Kick-off: right-hand, five-finger robot hand

Builders of service robots keep asking us for a dexterous hand that they can bolt to their own arms and sell on with their own support. They want one unit, with no control box outside it. We plan 200 a year.

It must fit:
- the arm's flange, ISO 9409-1-31.5-4-M5, without an adapter
- the arm's tool lead, which has one five-pole M8 B-coded connector carrying 24 V drive supply, 24 V standby at 0.5 A, ground and RS485. Budget 36 W continuous, with short peaks allowed. The emergency stop cuts the drive supply but not standby.

Targets:
- mass 560 g
- at most 260 mm from flange to longest fingertip, and a palm at most 100 mm wide, to reach into shelves and drawers
- carry 2 kg in a whole-hand grip, and pinch a 60 mm ball
- 5 N at the tip of a straight finger, held without a time limit
- survive 25 N pushed against any fingertip or the thumb tip
- close, empty, within 1.5 s
- keep hold of the object when the emergency stop acts, yet let a bystander open the hand while the stop lasts
- one million grips, indoors, dry, in household dust
- a customer's technician changes a damaged finger in half an hour with hand tools

Factory cost should stay near €2,500 a hand, and all tooling together under €20,000. Our customers will compare us with simple two-jaw grippers, so every euro must show in what the hand can do.

We have a general machine shop with milling, turning, grinding, gear cutting, sheet metal, welding and assembly. Regular suppliers cast, forge, mould plastics and rubber, print in plastic and metal, wind springs, harden, plate, paint and build electronics.

Please come back with a layout, the load cases, and an honest list of what the design misses.

## Design

**What the fingertip asks of the palm**

I start with the finger, because four of them set the width. With a finger pitch of 20 mm and 18 mm wide shells, the palm comes out at 86 mm. A finger has three segments: 28 mm, 29.5 mm and about 34 mm to the end.

One motor per joint means fifteen motors. A 12 mm gearmotor with encoder weighs 16.6 g, so nine more than six add 149 g and the cost of nine drives. Six it is: one per finger, two for the thumb. The other joints must follow. Tendons would wrap round odd shapes better, but they stretch and need retensioning in a customer's robot. I choose crossed links, which curl middle and end joint in a fixed relation to the knuckle. The price is a finger that doesn't adapt to what it touches.

Now the loads, taken 20 mm beyond the end joint. On a nearly straight finger the lever to the knuckle is 77.5 mm. The two coupled joints turn almost as far as the knuckle and add their own levers, so the knuckle sees about 140 mm. 5 N needs 0.7 N·m; 25 N pushes back with 3.5 N·m.

**Holding on when the power goes**

The stop cuts the drive supply and the object must stay put. Holding by motor current fails at once, and six brakes cost mass and money. A drive that can't be pushed back solves it. An M4 × 0.7 screw has a lead angle of 3.6°, which greased bronze on steel holds.

The gearmotor turns the screw, a bronze push rod is the nut, and a 9 mm drag link pulls a 7.5 mm crank on the first frame. Thrust is 2 mN·m × 30 × 0.8 × 2π / 0.7 mm × 0.31 = 133 N. The crank's effective arm on a straight finger is 6.5 mm, so the knuckle gets 0.87 N·m and the tip 6.2 N. Speed is 21,000 / 30 / 60 × 0.7 mm = 8.2 mm/s; the 9.9 mm stroke takes 1.2 s.

The 25 N push puts up to about 560 N on the rod. In double shear a 2.5 mm pin sees 560 / (2 × 4.9) = 57 MPa. The drag link's eye, 1.52 mm thick with 1.87 mm of metal beside the hole, sees 197 MPa, which suits spring-hard 301. Two thrust bearings hold the screw's collar, and a shim sets its end play.

The motors hang below the knuckles, where the palm needs its depth anyway. The fingers fan, so at their lower ends the index and middle fingers' motors stand 17.6 mm apart and leave 5.6 mm between them. I need that gap for the thumb.

**A thumb that crosses the palm**

The thumb swings 85° about an axis parallel to the wrist's, and bends 55° about a second axis 54 mm out. In opposition it meets the middle finger round a 60 mm ball. Its bend uses the same linear drive with a 6.6 mm stroke, lying in the thumb base.

For the swing I try that drive first. Even the short one reaches 72.5 mm behind its pivot. From the swing axis at y = 21 it ends near y = −51, and the palm's side there is at about −36. So the same gearmotor turns a worm instead, whose drive ends 54.5 mm behind the axis. With 44 teeth and 35 % efficiency it gives 48 mN·m × 44 × 0.35 = 0.74 N·m. Its lead angle is 4.1°, so it locks too. The bronze wheel is throated to wrap the worm, which needs a hob of the worm's own size. The bracket's 3.7 mm web passes between two finger motors. A silicone bellows closes the opening that the swing needs.

**Bones, skin and the tooling budget**

The palm frame is one 7075 plate, 3.5 mm thick over most of its height, standing on an 11 mm deep foot. Between its windows about 27 mm of plate remains, 133 mm below the loaded fingertip: 25 × 133 / (27 × 3.5² / 6) = 60 MPa, even without the ribs. At the foot 25 N × 194 mm tilts the frame about its rear edge, and the front pair of four M3 screws takes about 260 N each.

The digit frames are 12 mm wide, milled from 7075 plate in two set-ups, with all pin holes reamed in the first so that the link geometry comes from one clamping. A 6.6 mm tongue runs in a 7.2 mm fork on a hardened pin and a bronze bush, for the million grips. Pins are pressed, so there are no screw heads in the joints.

The white skin has fifteen different shapes. Even at €3,000 a mould that is €45,000, more than twice the whole tooling budget. I print them in PA12 and paint them: 1.2 mm walls on the digits, 1.6 mm on the palm. The rubber needs moulds at any number, but six simple press moulds do. Each digit pad has a T-rib that the two shell halves clamp, so a worn pad changes without glue. The palm pad is bonded.

An extension spring across each digit's last joint keeps links and nut on their gripping flanks.

**Wrist, board and leads**

The bolts must be reached from inside, so the wrist is in two pieces. A 50 mm ring bolts to the flange. The hand's core drops into it, is clocked by a lug, and is drawn down by five cone-point screws. The lug carries the M8 connector and a release button.

One 54 × 54 mm board sits behind the frame. The button feeds the motor bridges from standby while it is held, and the digits open one by one. Standby also keeps the encoder counts through a stop. Each motor has one six-core lead. Only the thumb's lead moves: a guide on the thumb base turns it upward, and a free arch of 72 mm runs from there to a tie on the little finger's motor.

**Building and mending it**

Core and frame come first, then the swing drive with the thumb base, then four finger modules lowered in from above, each complete with drive and skin. Board, palm shell, bellows, back shell and palm pad follow, then the thumb is finished, and the ring comes last. To change a finger, the technician takes the hand off its ring, removes the back shell, pulls one plug, undoes two screws and draws the finger out. For the little finger he also cuts the thumb lead's tie and unscrews the board, whose edge overlaps one screw head by about 1 mm.

**Check against the brief**

- Flange and connector: met: four holes for M5 bolts on a 31.5 mm circle, a five-pole M8 plug, no adapter and no control box outside the hand. Only the battery for freeing someone lies beside the arm.
- Supply: met, 24 V × 1.3 A = 31 W of 36 W at rated force. Peaks reach 53 W for an instant.
- Mass: missed. My sum by piece is about 634 g against 560 g, still to be weighed. The metal frames and six geared drives are where it goes. The wrist's two pieces and the thumb base weigh only about 91 g together, so the 74 g must come from all 291 g of aluminium, a quarter of it. How deep each part can be pocketed under its load has still to be worked out. Will you accept what stays above 560 g?
- Length and width: met, 232 mm of 260 and 86 mm of 100.
- 2 kg grip: to be tested. Four tips at 6 N against the palm give 48 N of contact; at a friction of 0.5 that is 24 N against 20 N. An arm that accelerates hard uses this up. So the controller finishes heavy grips with a short peak of 230 N on each rod, which the screw holds: 24 N × 230 / 133 = 42 N. A slip test has to set the arm's acceleration limit.
- 60 mm ball: the layout holds it between the thumb's tip and the middle finger's inner pads. A pinch between tips isn't shown; its pose has to be worked out and its friction tested.
- 5 N at a straight fingertip: to be tested. At rated force the pad gives 6.2 N at 20 mm beyond the end joint, but the very end of the finger only about 4.9 N, a narrow miss. So the same peak serves here: 4.9 N × 230 / 133 = 8.5 N, and the screw holds the rod there without current. How far the rubber pad relaxes has to be measured.
- 25 N on any tip: to be tested. Pins, links, frame and foot screws are far from yielding, even at the finger's very end with 560 N × 6.2 / 4.9 = 710 N on the rod, but I estimate that the fingertip gives 1.2 to 1.6 mm through the palm frame alone. The thinnest aluminium eyes are close to yielding: at the tightest fit their pressed pins alone put in 480 MPa, and 7075 yields at about 500 MPa. They need more metal or a closer tolerance before release. A sideways push on the thumb tip is the case to test first: 25 N × 80 mm = 2 N·m on the worm wheel, against a drive peak of 1.29 N·m. One tooth alone, 3.6 mm wide, of 0.5 mm module and with a form factor of 0.4, would see 2 N·m / 11 mm / (3.6 × 0.5 × 0.4) = 253 MPa. Soft bronze yields below 200 MPa, so the wheel is cut from hard-drawn bronze, which yields at about 350 MPa.
- Closing: met, 1.2 s of 1.5 s.
- Grip through a stop: met, as 3.6° and 4.1° stay under the 5.7° friction angle of greased bronze on steel at 0.1; vibration is to be tested. Opening during a stop: met through the button, as one motor takes at most 12 V × 0.65 A = 8 W of standby's 12 W. With standby gone too, nothing opens the hand. Someone caught in it would stay caught, so each hand comes with a 24 V, 0.5 A battery on an M8 plug, which takes the tool lead's place and feeds the button through the standby pole. Its instructions have it kept charged beside the arm. Opening a peak grip after such a cold start is to be tested.
- One million grips in dust: to be tested. The finger joints have open gaps and no seals, which must be added if dust wears them. Each finger motor runs up to 2 × 1.2 s × 1,000,000 = 670 hours; its maker must confirm the brushes' life.
- Finger change in half an hour: to be tested.
- Cost and tooling: not costed; I still need prices for 200 a year, the moulds and the hob. Six equal gearmotors, four equal finger modules and printed shells serve it; the special hob, the many reamed holes and the battery with every hand work against it.

Two more trade-offs are mine. The return spring is weak at the knuckle, so a straight, unloaded finger held palm down may sink through its play; this stays open until a stronger spring is worked out. And there are no touch sensors: the hand judges force only by motor current.

**A hand that needs power to let go**

The drives hold without current but can't open without it, so no hand is delivered without its battery. The model that follows doesn't have the deeper pockets, the mended pin eyes or the battery yet. The eyes hold up its release until they are mended, and the mass until it is met or you accept it.

design.py (build123d, millimetres) builds the pieces and their assembly, and ends with product, the parts list, where each made piece names the folder of its shop programs. Its other words: bodies: what moves as one, the first standing still; joins: how the copies of a body hold; joints: a tree, each at 0 in the pose drawn; after: joints that move first; holds_by: the pair that keeps a setting, or hand, or load; loose: taken away before the rest moves; flexible: thin and springy; loops: pins that close a linkage; couples: gears, screws, belts and cables; springs: their two ends; cables: drawn only; order: each copy with the way it comes from, and how far; show: about six seconds of the product at work; stands: false if it is held, hung or bolted down; mounted: what a wall, door or bench holds; prop: only held or worked on; slings: cloth or cord fast to two bodies; yearly: how many are made in a year; spec: the ratings, loads, sizes and flows of such a product; drives: what moves each axis; tools: tool points with their payload; tolerances: datums, sizes and fits that matter, by piece. Part 1 of 3:

FILE: design.py
"""Five-finger dexterous robot hand, right: six self-locking drives, fifteen joints."""
import math
from collections import defaultdict, namedtuple
from functools import cache

from build123d import *


# Hand: z from wrist to fingers, x out of the palm, y from little finger to index.
# Digit pieces: origin on their pivot, z along the digit, x toward its gripping side; angles run from z toward x.

# ---- Wrist
WRIST_D, WRIST_H = 50, 18
SPIGOT_D, SPIGOT_TOP, CORE_D, CORE_SEAT, CUP_D, CUP_FLOOR = 45, 24, 39, 17, 37, 5.5
FLANGE_D, FLANGE_DEPTH, MOUNT_PCD, MOUNT_HOLE, CLOCK_D = 40, 2, 31.5, 5.5, 5  # robot flange ISO 9409-1-31.5-4-M5
MOUNT_ANGLE, CLOCK_ANGLE, HEAD_ROOM, FLOOR_HOLE, UNDERCUT = 15, 240, 9, 20, (42, 7, 14.5)  # UNDERCUT: diameter, z from and to
LUG_ANGLE, LUG_HALF, LUG_BACK, LUG_BOTTOM = 60, 13, 17, 5.8  # the core's lug clocks the hand in a slot of the ring
NECK_ANGLES, NECK_SCREW_Z, NECK_SCREW_D = (0, 120, 180, 240, 300), 21, 3
NECK_SCREW_L, NECK_TIP_D, DRAW_DOWN = 6, 0.7, 0.2  # the cone points meet their dimples low and draw the core onto its seat
BUTTON_ANGLE, BUTTON_Z, BUTTON_SEAT, BUTTON_D = 45, 11.5, 24.5, 7.5
SOCKET_ANGLE, SOCKET_Z, SOCKET_SEAT = 75, 11.5, 24.2
WIRE_WAY, WIRE_WAY_D, CORE_POCKET = (-11, 0), 8, 4.5
FOOT_SCREWS, FOOT_PINS = [(x, y) for x in (-12, -6) for y in (-8, 8)], [(-9, -11.3), (-9, 11.3)]

# ---- Palm. Rows: z, back x, front x, little side y, thumb side y, x of the widest line, fullness behind and in front, lean of the front
PALM_ROWS = [
    (18, -25, 25, -25, 25, 0, 2, 2, 0),
    (21, -25, 25, -25, 25, 0, 2, 2, 0),
    (24, -25, 24.4, -24.9, 24.9, 0, 2, 2, 0),
    (27, -24.2, 22.9, -24.4, 24.7, -0.3, 2, 2, 0),
    (30, -23.8, 21, -24.8, 26.3, -1, 2.1, 2.2, 0),
    (33, -25.4, 19.2, -28.3, 30.8, -2, 2.3, 2.6, 0),
    (36.5, -26.5, 17.9, -31.4, 35.2, -2.7, 2.45, 3.1, 0),
    (41, -27.4, 17.5, -34, 39, -3, 2.5, 3.6, 0),
    (47, -28.2, 17.5, -36.4, 41.8, -3, 2.5, 4, 0),
    (55, -28.8, 17.4, -38.7, 43.6, -3, 2.5, 4.1, 0),
    (65, -28.9, 17.1, -40.4, 44.4, -3, 2.5, 4.2, 0),
    (76, -28.4, 16.7, -41.3, 44.5, -3, 2.5, 4.4, 0.01),
    (88, -27.2, 16.2, -41.6, 44, -3, 2.5, 4.7, 0.028),
    (99, -25.2, 15.8, -41.7, 43.2, -3, 2.55, 5, 0.042),
    (109, -21.8, 15.2, -41.8, 42.8, -3, 2.85, 4.9, 0.058),
    (118, -18.4, 14.4, -41.7, 42.6, -3, 3.4, 4.8, 0.08),
    (128, -16.6, 12.9, -41.2, 42.3, -3, 3.9, 4.7, 0.09),
    (139, -14.4, 10.2, -40.4, 41.8, -3, 4.2, 4.6, 0.08)]
PALM_WALL, SEAM_X, SEAM_GAP = 1.6, -5.5, 0.2
RIM = [(-46, 118), (-32, 118.6), (-20, 124.5), (0, 132.5), (14, 135.5), (30, 135.5), (48, 133)]  # y, z
SIDE_RIM = [(-22, 113.5), (-12, 117), (-5.5, 117.9), (-1, 117.1), (5.5, 113.3), (10, 112.2), (18, 112.5)]  # x, z
PALM_PAD = [(-32, 107), (-31, 98), (-26, 95), (-12, 98), (4, 100), (16, 97), (28, 95), (34, 101), (35, 116), (30, 125), (12, 126.5), (-4, 122.5), (-14.5, 119.5), (-20, 114), (-26, 110.3)]  # y, z
PAD_STUDS = [(-23.5, 99), (-12, 113), (0, 104), (0, 119), (20, 121), (29, 101), (31, 115)]
BACK_PLATE_Z, BACK_PLATE_SIZE, BACK_PLATE_PROUD, LAMP_Z = 100, (48, 19), 1.4, 97
RECESS, PAD_PROUD = 0.4, 0.7
POSTS, POST_SEAT, POST_BORE, BARB = [(-19.3, 104.5), (19.3, 104.5)], -14, 4.8, 0.3  # y, z; x under the screw heads
COLLAR_SCREW, COLLAR_SCREW_SEAT, COLLAR_BLEND = (18.7, 93.7), 16.8, 4  # y, z; x under its head
PEGS = [(-37.6, 62), (-39.5, 92), (42, 62), (40.2, 116)]  # y, z
PEG_D, PEG_HOLE, PEG_BOSS = 1.4, 2, 3.6  # the room takes up the 0.4 by which two sintered shells differ across the palm

# ---- Palm frame and board
FOOT_FRONT, FRAME_FACE, FRAME_BACK, FOOT_BACK, BOARD_X = -3.5, -8.5, -12, -14.5, -15.5
FOOT_HALF, FOOT_TOP, THICK_TOP, ARCH_HALF, ARCH_TOP = 13.7, 39.5, 63, 4.5, 36
FRAME_RIBS, FRAME_RIB_W = [(-20, 56, 99), (0, 54, 121), (27, 54, 109)], 3  # y, and z from and to
HEAD_BORE = 6.6
BOARD_T, BOARD_Z, BOARD_SIZE, BOSS_D = 1.2, 73, (54, 54), 5
BOARD_HOLES = [(-22.5, 23.5), (22.5, 23.5), (-22.5, -15), (22.5, -15)]
DRIVE_SOCKETS = {"little": (21.3, -23.5, 0), "swing": (11.3, -23.5, 0), "middle": (-11.3, -23.5, 0), "thumb": (-21.3, -23.5, 0),
                 "ring": (7, -11.5, 0), "index": (-17, -5.5, -90)}  # x, y and turn on the board
SUPPLY_SOCKET, BUTTON_SOCKET = (0, -23, 0), (-5.5, -11.5, 0)

# ---- Fingers, four alike: knuckle y and z, fan angle, knuckle angle as posed
Finger = namedtuple("Finger", "y z fan posed")
FINGERS = {"little": Finger(-30, 121, 2.5, 10.2), "ring": Finger(-10, 134.5, 0.8, 12.8), "middle": Finger(10, 140.5, -0.8, 23.6), "index": Finger(30, 140.5, -2.5, 24.5)}
KNUCKLE_X, KNUCKLE_RANGE = -1, (-12, 71)
FIRST_L, MIDDLE_L = 28, 29.5

# ---- Thumb
SWING_X, SWING_Y, SWING_POSED, SWING_RANGE = 22, 21, -8, (-20, 65)
BEND_R, BEND_Z, THUMB_SLANT = 54.3, 100, 45
BEND_POSED, BEND_RANGE, BEND_STOP, THUMB_L = 26.2, (12, 67), 10, 32.3
COLLAR_X, COLLAR_Z, COLLAR_SIZE, COLLAR_LIP = 18.5, 63.5, (37, 56), 1.6
BELLOWS_WALL, RIB_W, RIB_H, CUFF_BEAD = 0.8, 3.2, 2.6, (1.3, 1)
CUFF_WIRE, CUFF_RING_X, CUFF_RING_INSET, CUFF_RING_GAP = 1.2, 16.9, 3.3, 5
BELLOWS_RIBS = [((2.8, 88.3), (14, 42.3), 35), ((9.8, 86.8), (24.3, 50.4), 30.5), ((16.8, 87.5), (32, 59.5), 25.5)]  # top, bottom, width

# ---- Linkage: radius and angle of each pin about its pivot, and the links' centres
CRANK, KNUCKLE_ANCHOR, MIDDLE_LOBE, FIRST_ANCHOR, TIP_LOBE = (7.5, 64), (5.4, -29), (5, 66), (4.9, -40), (6.3, 70)  # every link pin passes its fork's cheek by 0.35 or more
THUMB_CRANK, THUMB_ANCHOR, THUMB_LOBE = (7.5, 35), (5, -45), (6, 52)
LINKS = {"Drag link": 9, "Middle coupler": 25.75, "Tip coupler": 29.85, "Thumb coupler": 33.9}
LINK_T, LINK_EYE, LINK_WAIST, LINK_BOW = 1.52, 2.2, 1.4, (1.3, 4.5)
FRAME_W, FORK_GAP, TONGUE_W, LINK_SLOT = 12, 7.2, 6.6, 1.8
FORK_DEPTH, SHOULDER, HUB_R, LOBE_R, CORNER_R = 8.3, 7.6, 3.4, 2.3, 1.7
FRAME_REAR, FRAME_FRONT, STOP_X, STOP_SLANT = -7.2, 3.4, -0.15, 51  # the tongue's neck, which an open digit lays against its anchor pin: x on a finger, slant on the thumb
PIN_D, PIN_HOLE, LEAD_IN = 2.5, 2.495, 0.3  # an m6 pin is 0.012 tight, which leaves the thinnest eye at 360 MPa
BUSH_D, BUSH_L, PRESS, PLAY = 4, 7.1, 0.02, 0.03
BRACKET_BACK, BRACKET_FRONT, BRACKET_END, BRACKET_R, BRACKET_SCREWS = -8, 11.4, -28, 4.5, (-16.5, -24.5)

# ---- Return spring: it pulls each digit's last joint open, so links, nut and thrust bearing all rest on their gripping flanks
SPRING_ANCHOR, SPRING_PIN, SPRING_WAY, SPRING_FLOOR, TIP_FORK = (6.3, -50), (-4.6, 21.9), 4.8, -1.8, 16.5
SPRING_D, SPRING_WIRE, SPRING_COILS, HOOK_BORE, SPRING_POSED = 4.2, 0.5, 19, 2.6, 22  # lengths are inside the hooks
HOOK_L = 1.5 * HOOK_BORE
SPRING_FREE = (SPRING_COILS + 1) * SPRING_WIRE + 2 * HOOK_L

# ---- Linear drive, z from the housing's shoulder
ROD_X, FINGER_SEAT, THUMB_SEAT = 6.2, -20.5, -16.2
MOTOR_D, HEAD_L, CAN_L, ENCODER_D, ENCODER_L = 12, 13.5, 20, 10, 3
MOTOR_NOSE_D, MOTOR_NOSE_L, MOTOR_THREAD, FINE_PITCH = 10, 5, 2, 0.5
MOTOR_L = HEAD_L - MOTOR_NOSE_L + CAN_L + ENCODER_L
NOSE_D, NOSE_L, SEAT_TAPPED, SEAT_CORE, MOUTH_D, MOUTH_L = 8, 6, 2.8, 3.6, 6.1, 1.6
BEARING_D, BEARING_BORE, BEARING_W, THRUST_W, COLLAR_W, SHIM_T, END_PLAY = 9, 4, 2.5, 4, 0.8, 0.2, 0.02
ROD_D, ROD_TAPPED, ROD_DRILLED, CLEVIS = 5.6, -3.2, -2.1, 2.5  # where tap and drill end, from the rod's pin
SCREW_D, SCREW_LEAD, TAP_LEAD, TANG_T, TANG_L = 4, 0.7, 1.8, 1.5, 2.4  # TAP_LEAD: the unfinished thread that the tap leaves


class Drive(namedtuple("Drive", "housing screw rod seat thrust_top rod_l")):
    """The rod's tail meets the thrust bearing, 0.3 past full grip, before the screw's tip reaches the tap's lead."""
    collar_top = property(lambda self: self.thrust_top - THRUST_W)
    thrust_z = property(lambda self: self.collar_top - COLLAR_W - THRUST_W)
    motor_z = property(lambda self: self.thrust_z - SHIM_T - END_PLAY - MOTOR_NOSE_L)
    screw_top = property(lambda self: self.thrust_top + self.rod_l + ROD_TAPPED - TAP_LEAD)


FINGER_DRIVE = Drive("Drive housing", "Lead screw", "Push rod", FINGER_SEAT, -13.5, 19.4)  # stroke 9.9
THUMB_DRIVE = Drive("Thumb drive housing", "Thumb lead screw", "Thumb push rod", THUMB_SEAT, -10.8, 16.2)  # stroke 6.6

# ---- Swing drive, x and y from the swing axis; it is turned so that its motor passes behind the little finger's drive
GEARBOX_TURN, GEARBOX_WALL = -18, 6.2
MODULE, WHEEL_TEETH, WORM_D, WORM_L, WORM_ROOM, WORM_ROOM_END, BACKLASH = 0.5, 44, 7, 7, 8.2, 4.4, 0.06
WHEEL_TOP, WHEEL_T, WHEEL_ROOM, THROAT_R, RIM_R = 48.3, 3.6, 9.6, 4.1, 5
WHEEL_SCREWS, WHEEL_PINS, WHEEL_HEADS = [(7.3, -2.8), (7.3, 2.8)], [(4.1, -5.6), (4.1, 5.6)], (4.1, 2)
WORM_X, WORM_Z = -(MODULE * WHEEL_TEETH + WORM_D) / 2, WHEEL_TOP - WHEEL_T / 2
WORM_LEAD, LEAD_ANGLE = math.pi * MODULE, math.degrees(math.atan(MODULE / WORM_D))
NEAR_SHOULDER, FAR_SHOULDER, TAIL_BORE, TAIL_D, CLIP_D, CLIP_GROOVE, CLIP_T, CLIP_SLOT = -6.5, 4.8, 3, 6, 7, 3.2, 0.6, 0.64
CLIP_TOP = NEAR_SHOULDER - BEARING_W - SHIM_T - THRUST_W
WORM_END = CLIP_TOP - CLIP_T - THRUST_W
GEARBOX_Y = (WORM_END - SHIM_T - END_PLAY - MOTOR_NOSE_L, FAR_SHOULDER + BEARING_W)
BASE_W, BASE_TOP, BASE_BORE, BASE_CHANNEL = 15.6, 75, 12.4, (-2, -36, 25)  # BASE_CHANNEL: x of its floor, z where it runs out and the radius there
SWIVEL_BORE, SWIVEL_D, SWIVEL_FLANGE_D, SWIVEL_FLANGE, SWIVEL_FLOAT = 4, 5.5, 8, 0.5, 0.1
SWIVEL_HOLE = SWIVEL_BORE - 0.01
SWING_STOP, STOP_DEPTH = (5.3, 5.4), 4  # a pin in the thumb base that meets the upper arm
ARM_T, ARM_HALF, ARM_R, WEB_Y, WEB_FOOT_Y = 3, 4.5, 4, (-10, -6.3), -13.5
LOWER_ARM = WHEEL_TOP - WHEEL_T - SWIVEL_FLANGE
UPPER_ARM = BASE_TOP + SWIVEL_FLOAT + SWIVEL_FLANGE
SWING_SCREWS, SWING_PINS, PIN_DEPTH = [(16, WORM_Z), (26.5, WORM_Z), (20, 74.5)], [(10, WORM_Z), (20, 68)], 3  # y, z on the palm frame

# ---- The thumb's lead: a guide on the thumb base turns it upward, and it arches from there to the little finger's motor
LEAD_D, GUIDE_R, GUIDE_W, GUIDE_LEAN = 1.8, 5.5, 4, 8  # GUIDE_LEAN: about the motor's axis, toward the arch
GUIDE_SEAT, GUIDE_FOOT, GUIDE_FOOT_Z, GUIDE_SCREWS, GUIDE_TAPPED = -4, 2, 58, [(4.3, 65.5), (4.3, 70.3)], (4.7, 5.4)  # screws: y, z; tapped and drilled
TIE_W, TIE_T, TIE_HEAD, TIE_BITE, TIE_SLOT_X = 2.5, 1, 4.5, 0.2, -3.2
MOTOR_TIE_Z, MOTOR_TIE_TURN, TIED_LEAD_ANGLE = -24.5, -20, 50  # TIED_LEAD_ANGLE: from the tie's head

# ---- Digit shells
# Skin: rows of (z, back x, front x), half width, corner radius behind and in front.
# Cheek, about the next pivot: centre, radius, top of the hood, top of the chin, apex and outer z of the notch,
# for the next shell its angle when open and the length of its window, and how far the hood is set in behind the cheek.
Skin = namedtuple("Skin", "rows half rear_r front_r")
Cheek = namedtuple("Cheek", "centre r hood chin apex edge open window step")
SHELL_WALL, SHELL_GAP, ROOT_R, CHEEK_FOOT, CHEEK_FRONT, CHEEK_BEVEL = 1.2, 0.3, 8.6, 5.4, 8.5, 0.4
FIRST_SKIN = Skin([(-12, -9.8, 10.8), (42, -9.2, 10.8)], 9, 4, 3)
MIDDLE_SKIN = Skin([(0, -10.3, 10.2), (42, -9.4, 10.2)], 9, 4, 3)
TIP_SKIN = Skin([(0, -10.1, 9.9), (30, -10, 6.3)], 9, 4, 3)
BASE_SKIN = Skin([(-30.3, -12.2, 14.8), (14, -11.2, 12.4)], 10.5, 7, 4)
THUMB_SKIN = Skin([(0, -13.4, 10.2), (44, -11.4, 10.2)], 10.5, 7, 3)
THUMB_TIP_SKIN = Skin([(0, -13, 9.8), (32, -11.8, 9.4)], 10.5, 7, 3)
FIRST_CHEEK = Cheek((-3.5, -1), 12.8, 8, -6.3, (3.9, -9), -12.6, -3, 13.8, 0)
MIDDLE_CHEEK = Cheek((-3.5, -0.8), 11.7, 8, -3.2, (5.9, -6), -6.4, -8.5, 9.8, 0)
BASE_CHEEK = Cheek((-2.5, -0.7), 11.8, 9, -5, (7.6, -5.6), -4, BEND_STOP, 11, 0.3)
THUMB_CHEEK = Cheek((-1.6, -0.3), 9.5, 5.5, -3.5, (7, -5), -5, 5.5, 8.5, 0.3)
FIRST_SCREWS, MIDDLE_SCREWS, TIP_SCREWS = [(-4.2, 10), (-2.6, 22.8)], [(-1.5, 14.2), (-3.3, 25.7)], [(0.9, 13.5), (-1.3, 20.8)]
BASE_SCREWS, THUMB_SCREWS, THUMB_TIP_SCREWS = [(-0.5, -20), (-0.5, -14.2)], [(-1.4, 16.3), (-0.4, 26.2)], [(0, 13.8), (0, 20)]
TIP_EDGE = [(5.1, 12.7), (3.9, 17.4), (1.9, 21.5), (-1.5, 24.7), (-5.4, 25.7), (-13, 24.4)]
THUMB_TIP_EDGE = [(6.5, 12.2), (5.1, 19.2), (2, 24.7), (-2.6, 26.7), (-6.8, 26.2), (-15, 31)]
TIP_CROWN, THUMB_CROWN = ((-6.8, 29), 4.8, 16, 19.5, 4.4), ((-6.5, 28.2), 6.4, -1, 16.7, 6)  # centre and radius of the tip, where the belly begins, its radius, edge radius
PAD_SIZE, LONG_PAD_SIZE = (8.5, 10), (16, 11)
FIRST_PAD_Z, MIDDLE_PAD_Z, BASE_PAD_Z, THUMB_PAD_Z = 16.8, 21.4, -15.5, 23.5
KEY_STEM, KEY_SLOT, KEY_HEAD, KEY_T, TIP_WALL = 4, 3.6, 6.6, 0.9, 0.8  # T-ribs on the pads, which the shell halves squeeze by 10 %
KEY_INSET, KEY_BACK, KEY_TOE = 2, -7, 1.5  # where a rib ends: short of an inner pad's ends; at a tip pad's back, and along its ledge
NAIL_LIP, LONG_PAD_PROUD = -115, 1.5  # NAIL_LIP: how far a tip pad curls over its shell
PIP, PIP_H, PIP_PITCH, DOT_D, DOT_H, DOT_PITCH = 1.2, 0.2, 1.6, 1.3, 0.35, 2
BALL_D, BALL_AT, BALL_AWAY = 60, (44.9, 13.5, 141.4), 150

UP = (Align.CENTER, Align.CENTER, Align.MIN)
DOWN = (Align.CENTER, Align.CENTER, Align.MAX)
ACROSS, OVER = Rot(-90, 0, 0), Rot(180, 0, 0)
THUMB_ON_SWIVEL = Pos(BEND_R, 0, BEND_Z) * Rot(0, 0, 180) * Rot(0, -THUMB_SLANT, 0)
SWIVEL_ON_THUMB = THUMB_ON_SWIVEL.inverse()
THUMB_LEAD_EXIT = THUMB_ON_SWIVEL * Pos(ROD_X, 0, THUMB_SEAT + THUMB_DRIVE.motor_z - MOTOR_L)
GUIDE_ON_SWIVEL = THUMB_LEAD_EXIT * Rot(0, 0, GUIDE_LEAN) * Pos(GUIDE_R, 0, 0) * Rot(0, THUMB_SLANT, 0) * Rot(0, 0, 180)  # centre of the bend; the lead leaves along z
GUIDE_HOLES = [Pos(GUIDE_SEAT, y, z) * Rot(0, -90, 0) for y, z in GUIDE_SCREWS]
SWING_AT = Pos(SWING_X, SWING_Y, 0) * Rot(0, 0, GEARBOX_TURN)


# ================================================================ Sketches that several pieces share
def polar(r, angle, z=0):
    return r * math.sin(math.radians(angle)), z + r * math.cos(math.radians(angle))


def outline(corners, plane=Plane.XZ):
    """Tangent lines round circles (x, y, radius), anticlockwise; a negative radius is an inside corner, 0 a sharp one."""
    runs = []
    for (x0, y0, r0), (x1, y1, r1) in zip(corners, corners[1:] + corners[:1]):
        a, b = Vector(x0, y0), Vector(x1, y1)
        out = (b - a).normalized().rotate(Axis.Z, -math.degrees(math.acos((r0 - r1) / (b - a).length)))
        runs.append((a + out * r0, b + out * r1))
    with BuildSketch(plane) as sketch:
        with BuildLine():
            for (a, b), (c, _) in zip(runs, runs[1:] + runs[:1]):
                Line(a, b)
                if (c - b).length > 1e-6:
                    TangentArc(b, c, tangent=b - a)
        make_face()
    return sketch.sketch


def window(x0, y0, x1, y1, plane=Plane.XZ, r=0):
    return outline([(x0 + r, y0 + r, r), (x1 - r, y0 + r, r), (x1 - r, y1 - r, r), (x0 + r, y1 - r, r)], plane)


def turned(*points):
    """Half section of a round piece, from (diameter, z) pairs."""
    with BuildSketch(Plane.XZ) as sketch:
        Polygon(*[(d / 2, z) for d, z in points], align=None)
    return sketch.sketch


def ring(*points):
    with BuildPart() as part:
        revolve(turned(*points), Axis.Z)
    return part.part


def discs(spots, d, plane=Plane.XZ):
    with BuildSketch(plane) as sketch:
        with Locations(*spots):
            Circle(d / 2)
    return sketch.sketch


def tapped(d, pitch, thread, drilled):
    """A blind tapped hole from z = 0 down, with its drill point."""
    core = round(d - pitch, 2)
    with BuildPart() as hole:
        revolve(turned((0, 0), (d, 0), (d, -thread), (core, -thread), (core, -drilled), (0, -drilled - 0.18 * core)), Axis.Z)
    return hole.part


def pin_hole(depth, d=PIN_HOLE):
    """A reamed hole from z = 0 down, with its lead-in."""
    return ring((0, 0), (d + 2 * LEAD_IN, 0), (d, -LEAD_IN), (d, -depth), (0, -depth))


def across(spots, width):
    """Places on the +y face of a frame, z pointing out of it."""
    return [Pos(x, width / 2, z) * ACROSS for x, z in spots]


def pip():
    """One low pyramid of the pads' grip texture, sunk a little into z = 0."""
    with BuildPart() as part:
        loft([window(-PIP / 2, -PIP / 2, PIP / 2, PIP / 2, Plane.XY.offset(-0.05)).face(), Vertex(0, 0, PIP_H)], ruled=True)
    return part.part


def side(y):
    """The x-z plane at y; it faces -y."""
    return Plane.XZ.offset(-y)


# ================================================================ Wrist and palm frame
def radial(angle, r, z):
    """A place on the wrist, z pointing outward."""
    return Rot(0, 0, angle) * Pos(r, 0, z) * Rot(0, 90, 0)


NECK_SEATS = [radial(angle, (CORE_D - PLAY - NECK_SCREW_D + NECK_TIP_D) / 2 + DRAW_DOWN + NECK_SCREW_L, NECK_SCREW_Z) for angle in NECK_ANGLES]
DIMPLES = [radial(angle, (CORE_D - PLAY) / 2, NECK_SCREW_Z + DRAW_DOWN) for angle in NECK_ANGLES]
BUTTON_AT, SOCKET_AT = radial(BUTTON_ANGLE, BUTTON_SEAT, BUTTON_Z), radial(SOCKET_ANGLE, SOCKET_SEAT, SOCKET_Z)
LUG_THREADS = [(BUTTON_AT, 6), (SOCKET_AT, NOSE_D)]
MOUNTS, CLOCK_AT = [polar(MOUNT_PCD / 2, 90 * k - MOUNT_ANGLE) for k in range(4)], polar(MOUNT_PCD / 2, 90 - CLOCK_ANGLE)
LUG_PLANE = Plane(Rot(0, 0, LUG_ANGLE))
KNUCKLES = {name: Pos(KNUCKLE_X, f.y, f.z) * Rot(f.fan, 0, 0) for name, f in FINGERS.items()}
BOARD_AT = Plane((BOARD_X, 0, BOARD_Z), x_dir=(0, -1, 0), z_dir=(-1, 0, 0)).location
BOARD_BOSSES = [(-x, BOARD_Z + y) for x, y in BOARD_HOLES]
FRAME_SCREWS = [tuple((at * Pos(0, 0, z)).position)[1:] for at in KNUCKLES.values() for z in BRACKET_SCREWS] + SWING_SCREWS


def make_wrist_ring():
    """The coupling: it is bolted to the robot's flange from inside, and then takes the hand's core."""
    wide, low, high = UNDERCUT
    with BuildPart() as wrist:
        revolve(turned((FLOOR_HOLE, FLANGE_DEPTH), (FLANGE_D, FLANGE_DEPTH), (FLANGE_D, 0.5), (FLANGE_D + 1, 0), (WRIST_D - 1, 0), (WRIST_D, 0.5), (WRIST_D, WRIST_H),
                       (SPIGOT_D, WRIST_H), (SPIGOT_D, SPIGOT_TOP - 0.5), (SPIGOT_D - 1, SPIGOT_TOP), (CORE_D + 1, SPIGOT_TOP), (CORE_D, SPIGOT_TOP - 0.5), (CORE_D, CORE_SEAT),
                       (CUP_D, CORE_SEAT), (CUP_D, high), (wide, high), (wide, low), (CUP_D, low), (CUP_D, CUP_FLOOR), (FLOOR_HOLE, CUP_FLOOR)), Axis.Z)
        extrude(discs(MOUNTS, HEAD_ROOM, Plane.XY.offset(CUP_FLOOR)), SPIGOT_TOP, mode=Mode.SUBTRACT)
        extrude(discs(MOUNTS, MOUNT_HOLE, Plane.XY), CUP_FLOOR, mode=Mode.SUBTRACT)
        extrude(discs([CLOCK_AT], CLOCK_D, Plane.XY), CUP_FLOOR, mode=Mode.SUBTRACT)
        extrude(window(0, -LUG_HALF - PLAY, WRIST_D, LUG_HALF + PLAY, LUG_PLANE.offset(CUP_FLOOR)), SPIGOT_TOP, mode=Mode.SUBTRACT)
        with Locations(*NECK_SEATS):
            Cylinder(NECK_SCREW_D / 2, NECK_SCREW_L, align=DOWN, mode=Mode.SUBTRACT)
    return wrist.part


def core_outline(over):
    """The core from above, its lug reaching to the diameter over, with a flat each for button and socket."""
    with BuildSketch() as sketch:
        with Locations(Rot(0, 0, LUG_ANGLE)):
            Rectangle(over, 2 * LUG_HALF, align=(Align.MIN, Align.CENTER))
        Circle(over / 2, mode=Mode.INTERSECT)
        Circle((CORE_D - PLAY) / 2)
        fillet([edge.vertices().sort_by_distance((0, 0, 0))[0] for edge in sketch.edges().filter_by(GeomType.LINE)], 2.5)
        with Locations(Rot(0, 0, BUTTON_ANGLE) * Pos(BUTTON_SEAT, 0), Rot(0, 0, SOCKET_ANGLE) * Pos(SOCKET_SEAT, 0)):
            Rectangle(2, 14, align=(Align.MIN, Align.CENTER), mode=Mode.SUBTRACT)
    return sketch.sketch


def core_pocket():
    return outline([(3, -11.5, 4), (10.5, -5.5, 4), (10.5, 5.5, 4), (3, 11.5, 4)], Plane.XY.offset(SPIGOT_TOP))


def make_wrist_core():
    """The hand's own base: it carries the palm frame, and in its lug the socket and the release button"""
    with BuildPart() as core:
        extrude(Pos(0, 0, LUG_BOTTOM) * core_outline(WRIST_D), WRIST_H - LUG_BOTTOM)
        extrude(Pos(0, 0, WRIST_H) * core_outline(SPIGOT_D), SPIGOT_TOP - WRIST_H)
        extrude(window(-CORE_D, -CORE_D, LUG_BACK, CORE_D, LUG_PLANE), CORE_SEAT, mode=Mode.SUBTRACT)
        extrude(core_pocket(), -CORE_POCKET, mode=Mode.SUBTRACT)
        extrude(discs(FOOT_SCREWS, 3.2, Plane.XY), SPIGOT_TOP, mode=Mode.SUBTRACT)
        extrude(discs([WIRE_WAY], WIRE_WAY_D, Plane.XY), SPIGOT_TOP, mode=Mode.SUBTRACT)
        with Locations(*[(x, y, SPIGOT_TOP) for x, y in FOOT_PINS]):
            add(pin_hole(SPIGOT_TOP), mode=Mode.SUBTRACT)
        with Locations(*DIMPLES):
            add(ring((0, 0.5), (NECK_SCREW_D + 1, 0.5), (1, -1), (1, -1.8), (0, -2)), mode=Mode.SUBTRACT)
        for at, thread in LUG_THREADS:
            with Locations(at):
                Cylinder(thread / 2, 9, align=DOWN, mode=Mode.SUBTRACT)
    return core.part


def palm_frame_outline(plane):
    """An arch in the foot lets the wrist's leads through; the swing motor passes through the round notch."""
    sole = SPIGOT_TOP + 0.5
    return outline([(0.5 - FOOT_HALF, sole, 0.5), (-ARCH_HALF - 0.5, sole, 0.5), (0, ARCH_TOP - ARCH_HALF, -ARCH_HALF), (ARCH_HALF + 0.5, sole, 0.5), (FOOT_HALF - 0.5, sole, 0.5),
                    (FOOT_HALF + 4, 30, -4), (26, 47, 6), (31, 62, 5), (34, 125.5, 2), (4, 125.5, 2), (-4, 125.5, -4), (-15, 119.5, 2), (-25, 112.5, -4), (-33, 106.5, 2),
                    (-31, 93, 4), (-31.5, 82, -6), (-22.5, 58, 3.5), (-12.5, WORM_Z, -6.8), (2 - FOOT_HALF, 37, 2)], plane)


def palm_frame_windows(plane):
    return [window(-17.5, 66, -2.5, 98, plane, 3), window(2.5, 66, 15, 103, plane, 3), window(17.5, 80, 24.5, 90, plane, 3), window(16.5, 111, 22.5, 124, plane, 2.5)]


def palm_frame_ribs(plane):
    return [window(y - FRAME_RIB_W / 2, low, y + FRAME_RIB_W / 2, high, plane, 1) for y, low, high in FRAME_RIBS]


def bracket_seats():
    half = FRAME_W / 2 + 0.05
    return [window(-half, BRACKET_END - 2.2, half, -9, Plane(at * Plane.YZ.offset(BRACKET_BACK).location), 2.2) for at in KNUCKLES.values()]


def make_palm_frame():
    face, back = Plane.YZ.offset(FRAME_FACE), Plane.YZ.offset(FRAME_BACK)
    with BuildPart() as frame:
        extrude(palm_frame_outline(Plane.YZ.offset(FOOT_BACK)), FOOT_FRONT - FOOT_BACK)
        extrude(window(-50, FOOT_TOP, 50, 150, face), FOOT_FRONT - FRAME_FACE, mode=Mode.SUBTRACT)
        extrude(window(-50, THICK_TOP, 50, 150, back), FOOT_BACK - FRAME_BACK, mode=Mode.SUBTRACT)
        extrude(discs(BOARD_BOSSES, BOSS_D, back), BOARD_X - FRAME_BACK)
        for rib in palm_frame_ribs(face):
            extrude(rib, FOOT_FRONT - FRAME_FACE)
        for seat in bracket_seats():
            extrude(seat, 1, mode=Mode.SUBTRACT)
        for opening in (*palm_frame_windows(face), discs([*BOARD_BOSSES, COLLAR_SCREW], 2, face), discs(POSTS, 2.7, face), discs(SWING_PINS, PIN_D + PLAY, face)):
            extrude(opening, BOARD_X - FRAME_FACE, mode=Mode.SUBTRACT)
        extrude(discs(SWING_SCREWS[:2], HEAD_BORE, back), FOOT_BACK - FRAME_BACK, mode=Mode.SUBTRACT)
        with Locations(*[Pos(FRAME_BACK, y, z) * Rot(0, -90, 0) for y, z in FRAME_SCREWS]):
            CounterSinkHole(1.35, 2.8, counter_sink_angle=90)
        with Locations(*[Pos(x, y, SPIGOT_TOP) * OVER for x, y in FOOT_SCREWS]):
            add(tapped(3, 0.5, 8, 9.5), mode=Mode.SUBTRACT)
        with Locations(*[Pos(x, y, SPIGOT_TOP) * OVER for x, y in FOOT_PINS]):
            add(pin_hole(PIN_DEPTH + 0.5, PIN_D + PLAY), mode=Mode.SUBTRACT)
    return frame.part


def make_control_board():
    with BuildPart() as board:
        with BuildSketch():
            RectangleRounded(*BOARD_SIZE, 1.5)
        extrude(amount=BOARD_T)
        with Locations(*BOARD_HOLES):
            Hole(1.1)
    return board.part


# ================================================================ Palm shells
def palm_section(row, slopes, inset):
    z, back, front, y0, y1, mid, n_back, n_front, lean = row
    back, front, y0, y1 = (v + way * inset * math.hypot(1, s) for v, way, s in zip((back, front, y0, y1), (1, -1, 1, -1), slopes))
    points = []
    for k in range(32):
        s, c = polar(1, 360 * k / 32)
        n, high = (n_front, front - mid) if s > 0 else (n_back, mid - back)
        r = (abs(s) ** n + abs(c) ** n) ** (-1 / n)
        y = (y0 + y1) / 2 + (y1 - y0) / 2 * r * c
        points.append((mid + high * r * s + lean * y * max(r * s, 0) ** 2, y, z))
    return Face(Wire([Edge.make_spline(points, periodic=True, parameters=list(range(33)))]))


@cache
def palm_body(inset=0.0):
    pairs = zip(PALM_ROWS[:1] + PALM_ROWS, PALM_ROWS[1:] + PALM_ROWS[-1:])
    slopes = [[(b[i] - a[i]) / (b[0] - a[0]) for i in range(1, 5)] for a, b in pairs]
    with BuildPart() as body:
        loft([palm_section(row, slope, inset) for row, slope in zip(PALM_ROWS, slopes)])
    return body.part


def palm_skin(inset):
    return palm_body(inset).faces().filter_by(GeomType.BSPLINE)[0]


def on_palm(inset, spots):
    """Point and normal on the palm's front for each y, z."""
    skin = palm_skin(inset)
    return [skin.find_intersection_points(Axis((40, y, z), (-1, 0, 0)))[0] for y, z in spots]


def collar_section(x, grow):
    w, h = (size / 2 + grow for size in COLLAR_SIZE)
    return window(SWING_Y - w, COLLAR_Z - h, SWING_Y + w, COLLAR_Z + h, Plane.YZ.offset(x), w - 0.5)


def thumb_collar():
    """It sweeps from its rim in a hollow blend down into the palm."""
    rim, ribs = collar_section(COLLAR_X, 0).wire(), []
    tops = [rim @ (k / 36) for k in range(36)]
    for top, (root, normal) in zip(tops, on_palm(0.0, [(top.Y, top.Z) for top in tops])):
        out = top - Vector(COLLAR_X, SWING_Y, COLLAR_Z)
        foot = palm_skin(RECESS).closest_points(root + (out - normal * out.dot(normal)).normalized() * COLLAR_BLEND)[0]
        ribs.append([top * (1 - t) ** 2 + root * 2 * t * (1 - t) + foot * t ** 2 for t in (0, 0.25, 0.5, 1)] + [Vector(0, SWING_Y, COLLAR_Z) + out * 0.8])
    return Solid.make_loft([Wire([Edge.make_spline(list(points), periodic=True, parameters=list(range(37)))]) for points in zip(*ribs)], ruled=True)


def rim_cut(points, plane):
    with BuildSketch(plane) as sketch:
        with BuildLine():
            Spline(*points)
            Polyline(points[-1], (points[-1][0], 150), (points[0][0], 150), points[0])
        make_face()
    return sketch.sketch


def palm_pad_outline(grow=0.0):
    with BuildSketch(Plane.YZ) as sketch:
        with BuildLine():
            edge = Edge.make_spline(PALM_PAD, periodic=True)
            Spline(*[Vector(p) + edge.tangent_at(Vector(p)).rotate(Axis.Z, -90) * grow for p in PALM_PAD], periodic=True)
        make_face()
    return sketch.sketch


def back_plate_outline(grow=0.0):
    w, h = (size / 2 + grow for size in BACK_PLATE_SIZE)
    return window(-w, BACK_PLATE_Z - h, w, BACK_PLATE_Z + h, Plane.YZ, 3 + grow)


@cache
def palm_casing():
    """Both palm shells as one, before they are parted at the seam."""
    with BuildPart() as room:
        add(palm_body(PALM_WALL))
        Cylinder(WRIST_D, SPIGOT_TOP + 0.5, align=UP, mode=Mode.SUBTRACT)
        Cylinder(SPIGOT_D / 2 + 0.05, SPIGOT_TOP + 0.5, align=UP)
        extrude(discs([*POSTS, COLLAR_SCREW], 5, Plane.YZ.offset(FRAME_FACE)), 30, mode=Mode.SUBTRACT)
        extrude(discs(POSTS, 8, Plane.YZ.offset(FRAME_BACK)), -20, mode=Mode.SUBTRACT)
        extrude(discs(PEGS, PEG_BOSS, Plane.YZ.offset(SEAM_X)), 2.5, both=True, mode=Mode.SUBTRACT)
    with BuildPart() as recesses:
        extrude(palm_pad_outline(0.2), 30, dir=(1, 0, 0))
        extrude(back_plate_outline(0.2), -40)
        add(palm_body(RECESS), mode=Mode.SUBTRACT)
    with BuildPart() as casing:
        add(palm_body())
        add(thumb_collar())
        add(room.part, mode=Mode.SUBTRACT)
        extrude(collar_section(2, -2.2), COLLAR_X, mode=Mode.SUBTRACT)
        extrude(collar_section(2, -1.4), COLLAR_X - COLLAR_LIP - 2, mode=Mode.SUBTRACT)
        add(recesses.part, mode=Mode.SUBTRACT)
        extrude(rim_cut(RIM, Plane.YZ), 40, both=True, mode=Mode.SUBTRACT)
        extrude(rim_cut(SIDE_RIM, side(FINGERS["little"].y)), 20, dir=(0, -1, 0), mode=Mode.SUBTRACT)
        half, (back, front) = FIRST_SKIN.half + 0.4, skin_at(FIRST_SKIN, 0)
        for at in KNUCKLES.values():  # scallops that the fingers lie in at both ends of their range
            opened, closed = (Plane(at * Rot(0, angle, 0)) for angle in KNUCKLE_RANGE)
            extrude(window(-20, -half, front + 1.7, half, closed, 5), 25, mode=Mode.SUBTRACT)
            extrude(window(back - 0.5, 0.02 - half, 0, half - 0.02, opened.offset(-5.5), 4), 10, mode=Mode.SUBTRACT)
            with Locations(at * Rot(90, 0, 0)):
                add(ring((0, -half), (2 * ROOT_R + 1, -half), (2 * ROOT_R + 4.6, 2.2 - half), (2 * ROOT_R + 4.6, half - 2.2), (2 * ROOT_R + 1, half), (0, half)), mode=Mode.SUBTRACT)
        with Locations(*[radial(angle, WRIST_D / 2 + 0.2, NECK_SCREW_Z) for angle in NECK_ANGLES]):
            CounterSinkHole(NECK_SCREW_D / 2 + 0.1, 2.2, 4, counter_sink_angle=90)
    return casing.part


def make_palm_shell():
    with BuildPart() as shell:
        add(palm_casing())
        split(bisect_by=Plane.YZ.offset(SEAM_X + SEAM_GAP / 2))
        extrude(discs([*POSTS, COLLAR_SCREW], 5, Plane.YZ.offset(FRAME_FACE)), 4)
        with Locations(Pos(COLLAR_SCREW_SEAT + 2, *COLLAR_SCREW) * Rot(0, 90, 0)):
            CounterBoreHole(1.2, 2.1, 2, 30)
        extrude(discs(POSTS, 1.7, Plane.YZ.offset(FRAME_FACE)), 9, mode=Mode.SUBTRACT)
        for at in KNUCKLES.values():  # ways along which a finger is drawn out with its drive, once the back shell is off
            extrude(discs([(ROD_X, 0)], MOTOR_D + 0.6, Plane(at)), FINGER_SEAT, mode=Mode.SUBTRACT)
        extrude(discs(PAD_STUDS, 2.1, Plane.YZ.offset(9)), 12, mode=Mode.SUBTRACT)
        extrude(window(SEAM_X, -SPIGOT_D / 2 - 0.05, 0, SPIGOT_D / 2 + 0.05, Plane.XY), SPIGOT_TOP + 0.5, mode=Mode.SUBTRACT)
        extrude(discs(PEGS, PEG_D, Plane.YZ.offset(SEAM_X + 1)), -2.5)
    return shell.part


def make_back_shell():
    with BuildPart() as shell:
        add(palm_casing())
        split(bisect_by=Plane.YZ.offset(SEAM_X - SEAM_GAP / 2), keep=Keep.BOTTOM)
        extrude(discs([*POSTS, COLLAR_SCREW], 6, Plane.YZ.offset(FRAME_BACK + 1)), 10, mode=Mode.SUBTRACT)
        extrude(discs(POSTS, 2.5, Plane.YZ), -30, mode=Mode.SUBTRACT)
        extrude(discs(POSTS, POST_BORE, Plane.YZ.offset(POST_SEAT)), -20, mode=Mode.SUBTRACT)
        extrude(discs(POSTS, POST_BORE + 2 * BARB + 0.4, Plane.YZ.offset(POST_SEAT)), -2.8, mode=Mode.SUBTRACT)  # room for the back plate's barbs
        extrude(discs(PEGS, PEG_HOLE, Plane.YZ.offset(SEAM_X)), -1.7, mode=Mode.SUBTRACT)
        extrude(discs([(0, LAMP_Z)], 5, Plane.YZ), -30, mode=Mode.SUBTRACT)  # the service lamp is read here with the back plate off
    return shell.part


def make_back_plate():
    """Two split pegs snap into the bores over the post screws."""
    shank, barb = POST_BORE - 0.3, POST_BORE + 2 * BARB
    with BuildPart() as peg:
        revolve(turned((2.9, 1.9), (shank, 1.9), (barb, 2.4), (barb, 2.6), (shank, 2.9), (shank, 12), (0, 12), (0, 7.7), (2.9, 7.7)), Axis.Z)
        with PolarLocations(0, 2, angular_range=180):
            Box(8, 1, 7.7, align=UP, mode=Mode.SUBTRACT)
    with BuildPart() as plate:
        extrude(back_plate_outline(), -40)
        add(palm_body(RECESS), mode=Mode.SUBTRACT)
        with Locations(*[Pos(POST_SEAT, y, z) * Rot(0, -90, 0) for y, z in POSTS]):
            add(peg.part)
        add(palm_body(-BACK_PLATE_PROUD), mode=Mode.INTERSECT)
    return plate.part


def make_palm_pad():
    field = palm_pad_outline(-1.6).face()
    rings = [(22 + 1.3 * y, z) for k in range(1, 20) for y, z in (polar(2.2 * k, 60 * i / k, 111) for i in range(6 * k))]
    hits = on_palm(-PAD_PROUD, [(y, z) for y, z in rings if field.is_inside((0, y, z))])
    stud = ring((0, 1.6), (2, 1.6), (2, -0.2), (3, -0.2), (3, -0.5), (1.6, -1.2), (0, -1.2))
    with BuildPart() as pad:
        extrude(palm_pad_outline(), 30, dir=(1, 0, 0))
        add(palm_body(-PAD_PROUD), mode=Mode.INTERSECT)
        add(palm_body(RECESS), mode=Mode.SUBTRACT)
        with Locations(*[Plane(point, z_dir=-normal) for point, normal in hits]):  # rings of dimples round the index mound
            add(pip(), mode=Mode.SUBTRACT)
        with Locations(*[Pos(point) * Rot(0, 90, 0) for point, _ in on_palm(PALM_WALL, PAD_STUDS)]):  # barbed studs that pop through the shell
            add(stud)
    return pad.part


# ================================================================ Digit frames
def tongue_corners(lobe, heel):
    x, z = polar(*lobe)
    neck = [(STOP_X - CORNER_R, SHOULDER - CORNER_R, -CORNER_R), (STOP_X - CORNER_R, 4.8, -CORNER_R)]
    if lobe == THUMB_CRANK:  # a fuller neck, which the open thumb lays against its anchor pin
        centre = Vector(polar(THUMB_ANCHOR[0], THUMB_ANCHOR[1] - BEND_STOP)) - Vector(polar(CORNER_R - PIN_D / 2, STOP_SLANT))
        neck = [(centre.X, centre.Y, -CORNER_R)]
    return [(FRAME_REAR + heel + 1, SHOULDER + 1, 1), *neck, (0, 0, HUB_R), (x, z, LOBE_R), (FRAME_FRONT + CORNER_R, z + 5.5, -CORNER_R)]


def fork_pins(length, anchor):
    return [(0, length), polar(*anchor, length)] if anchor else [SPRING_PIN]


def fork_corners(length, anchor):
    return [(0, length, HUB_R), (*polar(*anchor, length), LOBE_R - 0.1)]


def fork_floor(length):
    return length - FORK_DEPTH if length else TIP_FORK


def slot_floor(length):
    """Two points on the floor of the slot that the links run in."""
    return [(-6.1, SHOULDER), (-2.8, length - FORK_DEPTH)] if length else [(FRAME_REAR, SHOULDER - 1), (FRAME_FRONT, SHOULDER - 1)]


def frame_outline(lobe, screws, length, anchor):
    x, z = screws[-1]
    end = fork_corners(length, anchor) if length else [(FRAME_FRONT - 2.5, screws[0][1], 2), (x, z, 2), (*SPRING_PIN, LOBE_R)]
    if length and anchor != SPRING_ANCHOR:  # the spring's eye is itself the rear corner
        end.append((FRAME_REAR + 2, length - 3, 2))
    return outline(tongue_corners(lobe, 0.4 if length else 1.6) + end)  # the heel is set in to clear the hood behind it


def digit_frame(lobe, screws, length=0, anchor=None):
    """A tongue with bush bore and link pin; a fork for the next frame, or without a length for the pad's rib and the return spring."""
    (x0, z0), (x1, z1) = slot_floor(length)
    slot = [(-10, -5, 0), (10, -5, 0), (10, z1, 0), (x1, z1, 0), (x0, z0, 0)]
    with BuildPart() as frame:
        extrude(frame_outline(lobe, screws, length, anchor), FRAME_W / 2, both=True)
        for y in (-TONGUE_W / 2, FRAME_W / 2):
            extrude(window(-10, -5, 10, SHOULDER, side(y)), (FRAME_W - TONGUE_W) / 2, mode=Mode.SUBTRACT)
        extrude(outline(slot), LINK_SLOT / 2, both=True, mode=Mode.SUBTRACT)
        extrude(window(-10, fork_floor(length), 10, 50), FORK_GAP / 2, both=True, mode=Mode.SUBTRACT)
        if not length:
            extrude(window(-10, SHOULDER - 2, SPRING_FLOOR, 50), SPRING_WAY / 2, both=True, mode=Mode.SUBTRACT)
        extrude(discs(screws, 2), FRAME_W, both=True, mode=Mode.SUBTRACT)
        with Locations(*across([(0, 0)], TONGUE_W)):
            add(pin_hole(TONGUE_W, BUSH_D), mode=Mode.SUBTRACT)
        if polar(*lobe)[1] < SHOULDER - HUB_R:
            with Locations(*across([polar(*lobe)], TONGUE_W)):
                add(pin_hole(TONGUE_W), mode=Mode.SUBTRACT)
        else:  # the shoulder leaves no room for a lead-in
            extrude(discs([polar(*lobe)], PIN_HOLE), FRAME_W, both=True, mode=Mode.SUBTRACT)
        with Locations(*across(fork_pins(length, anchor), FRAME_W)):
            add(pin_hole(FRAME_W), mode=Mode.SUBTRACT)
    return frame.part


def make_first_frame():
    return digit_frame(CRANK, FIRST_SCREWS, FIRST_L, FIRST_ANCHOR)


def make_middle_frame():
    return digit_frame(MIDDLE_LOBE, MIDDLE_SCREWS, MIDDLE_L, SPRING_ANCHOR)


def make_tip_frame():
    return digit_frame(TIP_LOBE, TIP_SCREWS)


def make_thumb_frame():
    return digit_frame(THUMB_CRANK, THUMB_SCREWS, THUMB_L, SPRING_ANCHOR)


def make_thumb_tip_frame():
    return digit_frame(THUMB_LOBE, THUMB_TIP_SCREWS)


def knuckle_outline():
    top = FINGER_SEAT + NOSE_L
    return outline([(BRACKET_BACK + 0.5, BRACKET_END + 0.5, 0.5), (-2.1, BRACKET_END + 0.5, 0.5), (0.1, FINGER_SEAT - CORNER_R, -CORNER_R),
               (BRACKET_FRONT, FINGER_SEAT, 0), (BRACKET_FRONT, top, 0), (0.7, top + CORNER_R, -CORNER_R), (0.7, -9, -CORNER_R),
               *fork_corners(0, KNUCKLE_ANCHOR), (-7.5, -7, -CORNER_R), (BRACKET_BACK + 2, -12.5, 2)])

def make_knuckle_bracket():
    with BuildPart() as bracket:
        extrude(knuckle_outline(), FRAME_W / 2, both=True)
        fillet(bracket.edges().filter_by(Axis.Z).group_by(Axis.X)[-1], BRACKET_R)
        extrude(window(-10, -FORK_DEPTH, 10, 10), FORK_GAP / 2, both=True, mode=Mode.SUBTRACT)
        with Locations(*across(fork_pins(0, KNUCKLE_ANCHOR), FRAME_W)):
            add(pin_hole(FRAME_W), mode=Mode.SUBTRACT)
        extrude(discs([(ROD_X, 0)], NOSE_D, Plane.XY.offset(FINGER_SEAT)), NOSE_L, mode=Mode.SUBTRACT)
        with Locations(Pos(BRACKET_BACK, 0, BRACKET_SCREWS[0]) * Rot(0, -90, 0)):
            add(tapped(2.5, 0.45, 6, 7.5), mode=Mode.SUBTRACT)
        extrude(discs([(0, BRACKET_SCREWS[1])], 2.5, Plane.YZ), BRACKET_BACK, mode=Mode.SUBTRACT)
    return bracket.part


def on_thumb(r, z):
    """A place given from the swing axis, in the thumb base's own x and z."""
    return tuple((SWIVEL_ON_THUMB * Pos(r, 0, z)).position)[::2]


def thumb_base_outline():
    top = THUMB_SEAT + NOSE_L
    heel = BEND_R - (BEND_Z - WHEEL_TOP) - FRAME_REAR / math.cos(math.radians(THUMB_SLANT))
    return outline([(*on_thumb(heel, WHEEL_TOP), 0), (*on_thumb(1.5, WHEEL_TOP), 0), (*on_thumb(-0.3, 55.2), -2.5), (*on_thumb(-2, 62), 2),
               (*on_thumb(-3, BASE_TOP - 1), 1), (*on_thumb(11, BASE_TOP - 2), 2), (4.7, -44.5, -2.5), (3.9, THUMB_SEAT - CORNER_R, -CORNER_R),
               (BRACKET_FRONT, THUMB_SEAT, 0), (BRACKET_FRONT, top, 0), (3.5, top + CORNER_R, -CORNER_R),
               *fork_corners(0, THUMB_ANCHOR), (FRAME_REAR + 2, -3, 2)])


def make_thumb_base():
    with BuildPart() as base:
        extrude(thumb_base_outline(), BASE_W / 2, both=True)
        fillet(base.edges().filter_by(Axis.Z).filter_by_position(Axis.X, BRACKET_FRONT - 0.1, BRACKET_FRONT + 0.1), BRACKET_R)
        for y in (-FRAME_W / 2, BASE_W / 2):
            extrude(window(-10, THUMB_SEAT + NOSE_L, 15, 10, side(y)), (BASE_W - FRAME_W) / 2, mode=Mode.SUBTRACT)
        extrude(window(-10, -FORK_DEPTH, 10, 10), FORK_GAP / 2, both=True, mode=Mode.SUBTRACT)
        floor, end, r = BASE_CHANNEL
        extrude(outline([(floor - r, end, r), (floor - r, 0, r)]), FORK_GAP / 2, both=True, mode=Mode.SUBTRACT)
        with Locations(*across(fork_pins(0, THUMB_ANCHOR), FRAME_W)):
            add(pin_hole(FRAME_W), mode=Mode.SUBTRACT)
        extrude(discs([(ROD_X, 0)], NOSE_D, Plane.XY.offset(THUMB_SEAT)), NOSE_L + 2, mode=Mode.SUBTRACT)
        extrude(discs([(ROD_X, 0)], BASE_BORE, Plane.XY.offset(THUMB_SEAT)), -70, mode=Mode.SUBTRACT)
        with Locations(*[Pos(x, way * BASE_W / 2, z) * Rot(-90 * way, 0, 0) for x, z in BASE_SCREWS for way in (1, -1)]):
            add(tapped(2, 0.4, 4, 4.7), mode=Mode.SUBTRACT)
        with Locations(SWIVEL_ON_THUMB * Pos(0, 0, BASE_TOP)):
            add(pin_hole(16, SWIVEL_HOLE), mode=Mode.SUBTRACT)
        with Locations(SWIVEL_ON_THUMB * Pos(*SWING_STOP, BASE_TOP)):
            add(pin_hole(STOP_DEPTH + 0.5), mode=Mode.SUBTRACT)
        with Locations(*[SWIVEL_ON_THUMB * Pos(r, y, WHEEL_TOP) * OVER for r, y in WHEEL_PINS]):
            add(pin_hole(PIN_DEPTH - 0.3, PIN_D + PLAY), mode=Mode.SUBTRACT)
        with Locations(*[SWIVEL_ON_THUMB * Pos(r, y, WHEEL_TOP) for r, y in WHEEL_SCREWS]):
            Hole(1, 9)
        with Locations(*[SWIVEL_ON_THUMB * at for at in GUIDE_HOLES]):
            add(tapped(2, 0.4, *GUIDE_TAPPED), mode=Mode.SUBTRACT)
    return base.part


def guide_saddle(r):
    return GUIDE_ON_SWIVEL * outline([(0, 0, r), (r, 10, 0), (1.4 - r, TIE_W, 1.4)])


def make_lead_guide():
    """Origin on the swing axis. The thumb's lead lies still in its groove, bent at three diameters, and is tied at its mouth, so nothing flexes at the encoder."""
    y, z = GUIDE_SCREWS[-1]
    with BuildPart() as groove:
        extrude(guide_saddle(GUIDE_R + LEAD_D), LEAD_D / 2 + 0.1, both=True)
        extrude(guide_saddle(GUIDE_R - LEAD_D / 2), GUIDE_W, both=True, mode=Mode.SUBTRACT)
    with BuildPart() as guide:
        extrude(guide_saddle(GUIDE_R + LEAD_D / 2 - TIE_BITE), GUIDE_W / 2, both=True)
        add(groove.part, mode=Mode.SUBTRACT)
        extrude(window(GUIDE_SEAT, GUIDE_FOOT_Z, 10, BASE_TOP), BASE_W, both=True, mode=Mode.SUBTRACT)
        extrude(window(-y, GUIDE_FOOT_Z + 1, y + 3, z + 3, Plane.YZ.offset(GUIDE_SEAT), 3), -GUIDE_FOOT)
        extrude(GUIDE_ON_SWIVEL * window(TIE_SLOT_X, -0.15, TIE_SLOT_X + TIE_T + 0.3, TIE_W + 0.15), GUIDE_W, both=True, mode=Mode.SUBTRACT)
        with Locations(THUMB_LEAD_EXIT * Pos(0, 0, -0.3)):
            Cylinder(ENCODER_D / 2 + 0.3, MOTOR_D, align=UP, mode=Mode.SUBTRACT)
        with Locations(*[at * Pos(0, 0, GUIDE_FOOT) for at in GUIDE_HOLES]):
            CounterSinkHole(1.1, 2.2, GUIDE_FOOT, counter_sink_angle=90)
    return guide.part


def link(name):
    """Two eyes; a coupler is bowed both ways to pass the bushes of its two joints."""
    length, (bow, along), w = LINKS[name], LINK_BOW, LINK_WAIST
    half = [(-bow, along, w), (0, 0, LINK_EYE), (w - bow + 2.5, along, -2.5)] if length > 3 * along else [(0, 0, LINK_EYE)]
    with BuildPart() as part:
        extrude(outline(half + [(-x, length - z, r) for x, z, r in half]), LINK_T / 2, both=True)
        extrude(discs([(0, 0), (0, length)], PIN_D + PLAY), LINK_T, both=True, mode=Mode.SUBTRACT)
    return part.part


def make_drag_link():
    return link("Drag link")


def make_middle_coupler():
    return link("Middle coupler")


def make_tip_coupler():
    return link("Tip coupler")


def make_thumb_coupler():
    return link("Thumb coupler")


def make_joint_bush():
    with BuildPart() as bush:
        Cylinder((BUSH_D + PRESS) / 2, BUSH_L)
        chamfer(bush.edges().filter_by(GeomType.CIRCLE), LEAD_IN)  # it leads the bush into the tongue, and the tongue into its fork
        Hole((PIN_D + PLAY) / 2)
    return bush.part


def make_swivel_bush():
    seat, bore = SWIVEL_D + PRESS, SWIVEL_BORE + PLAY
    with BuildPart() as bush:
        revolve(turned((bore, 0.2 - ARM_T), (bore + 0.4, -ARM_T), (seat - 0.4, -ARM_T), (seat, 0.2 - ARM_T), (seat, 0),
                       (SWIVEL_FLANGE_D, 0), (SWIVEL_FLANGE_D, SWIVEL_FLANGE), (bore, SWIVEL_FLANGE)), Axis.Z)
    return bush.part


# ================================================================ Drives
HOUSING_NECK, HOUSING_FLATS = (10, 2), (9, -5)  # across, and where each ends: over the thrust bearing, from the shoulder
JOURNAL_D, TAIL_JOURNAL_D, SLIP_D, TANG_D, SHOULDER_D, TAIL_SHOULDER_D = BEARING_BORE + 0.005, TAIL_BORE + 0.005, BEARING_BORE - 0.02, 3.6, 5.4, 3.8
COLLAR_D = 7


def motor_seat(z, top):
    """Bore from the motor's face at z: its thread and run-out, then one diameter up to top for its pilot and the bearings."""
    core = MOTOR_NOSE_D - FINE_PITCH
    return [(MOTOR_NOSE_D, z), (MOTOR_NOSE_D, z + SEAT_TAPPED), (core, z + SEAT_TAPPED), (core, z + SEAT_CORE), (BEARING_D, z + SEAT_CORE), (BEARING_D, top)]


def drive_housing(drive):
    """The wider mouth clears the rod pin's ends at full grip."""
    neck, neck_end = HOUSING_NECK[0], drive.thrust_top + HOUSING_NECK[1]
    with BuildPart() as housing:
        revolve(turned(*motor_seat(drive.motor_z, drive.thrust_top), (ROD_D, drive.thrust_top), (ROD_D, NOSE_L - MOUTH_L - 0.1), (MOUTH_D, NOSE_L - MOUTH_L), (MOUTH_D, NOSE_L), (NOSE_D - 0.7, NOSE_L),
                       (NOSE_D, NOSE_L - 0.35), (NOSE_D, 0.9), (NOSE_D - 0.7, 0.9), (NOSE_D - 0.7, 0), (neck, 0), (neck, neck_end), (MOTOR_D, neck_end - 1), (MOTOR_D, drive.motor_z)), Axis.Z)
        width, low = HOUSING_FLATS
        for y in (-width / 2, MOTOR_D / 2):
            extrude(window(-MOTOR_D, low, MOTOR_D, 0, side(y)), (MOTOR_D - width) / 2, mode=Mode.SUBTRACT)
    return housing.part


def tang_flats(z):
    with BuildPart() as flats:
        with Locations(*[(0, way * (TANG_T / 2 + 2), z) for way in (1, -1)]):
            Box(6, 4, TANG_L, align=DOWN)
    return flats.part


def lead_screw(drive):
    """Its collar lies between two thrust bearings."""
    low, collar, high, top = drive.thrust_z, drive.collar_top, drive.thrust_top, drive.screw_top
    with BuildPart() as screw:
        revolve(turned((0, low - TANG_L), (TANG_D, low - TANG_L), (TANG_D, low), (SLIP_D, low + 0.2), (SLIP_D, collar - COLLAR_W), (COLLAR_D, collar - COLLAR_W),
                       (COLLAR_D, collar), (SLIP_D, collar), (SLIP_D, high - 0.3), (3, high - 0.3), (3, high + 1),
                       (SCREW_D, high + 1), (SCREW_D, top - 0.5), (SCREW_D - 1, top), (0, top)), Axis.Z)
        add(tang_flats(low), mode=Mode.SUBTRACT)
    return screw.part
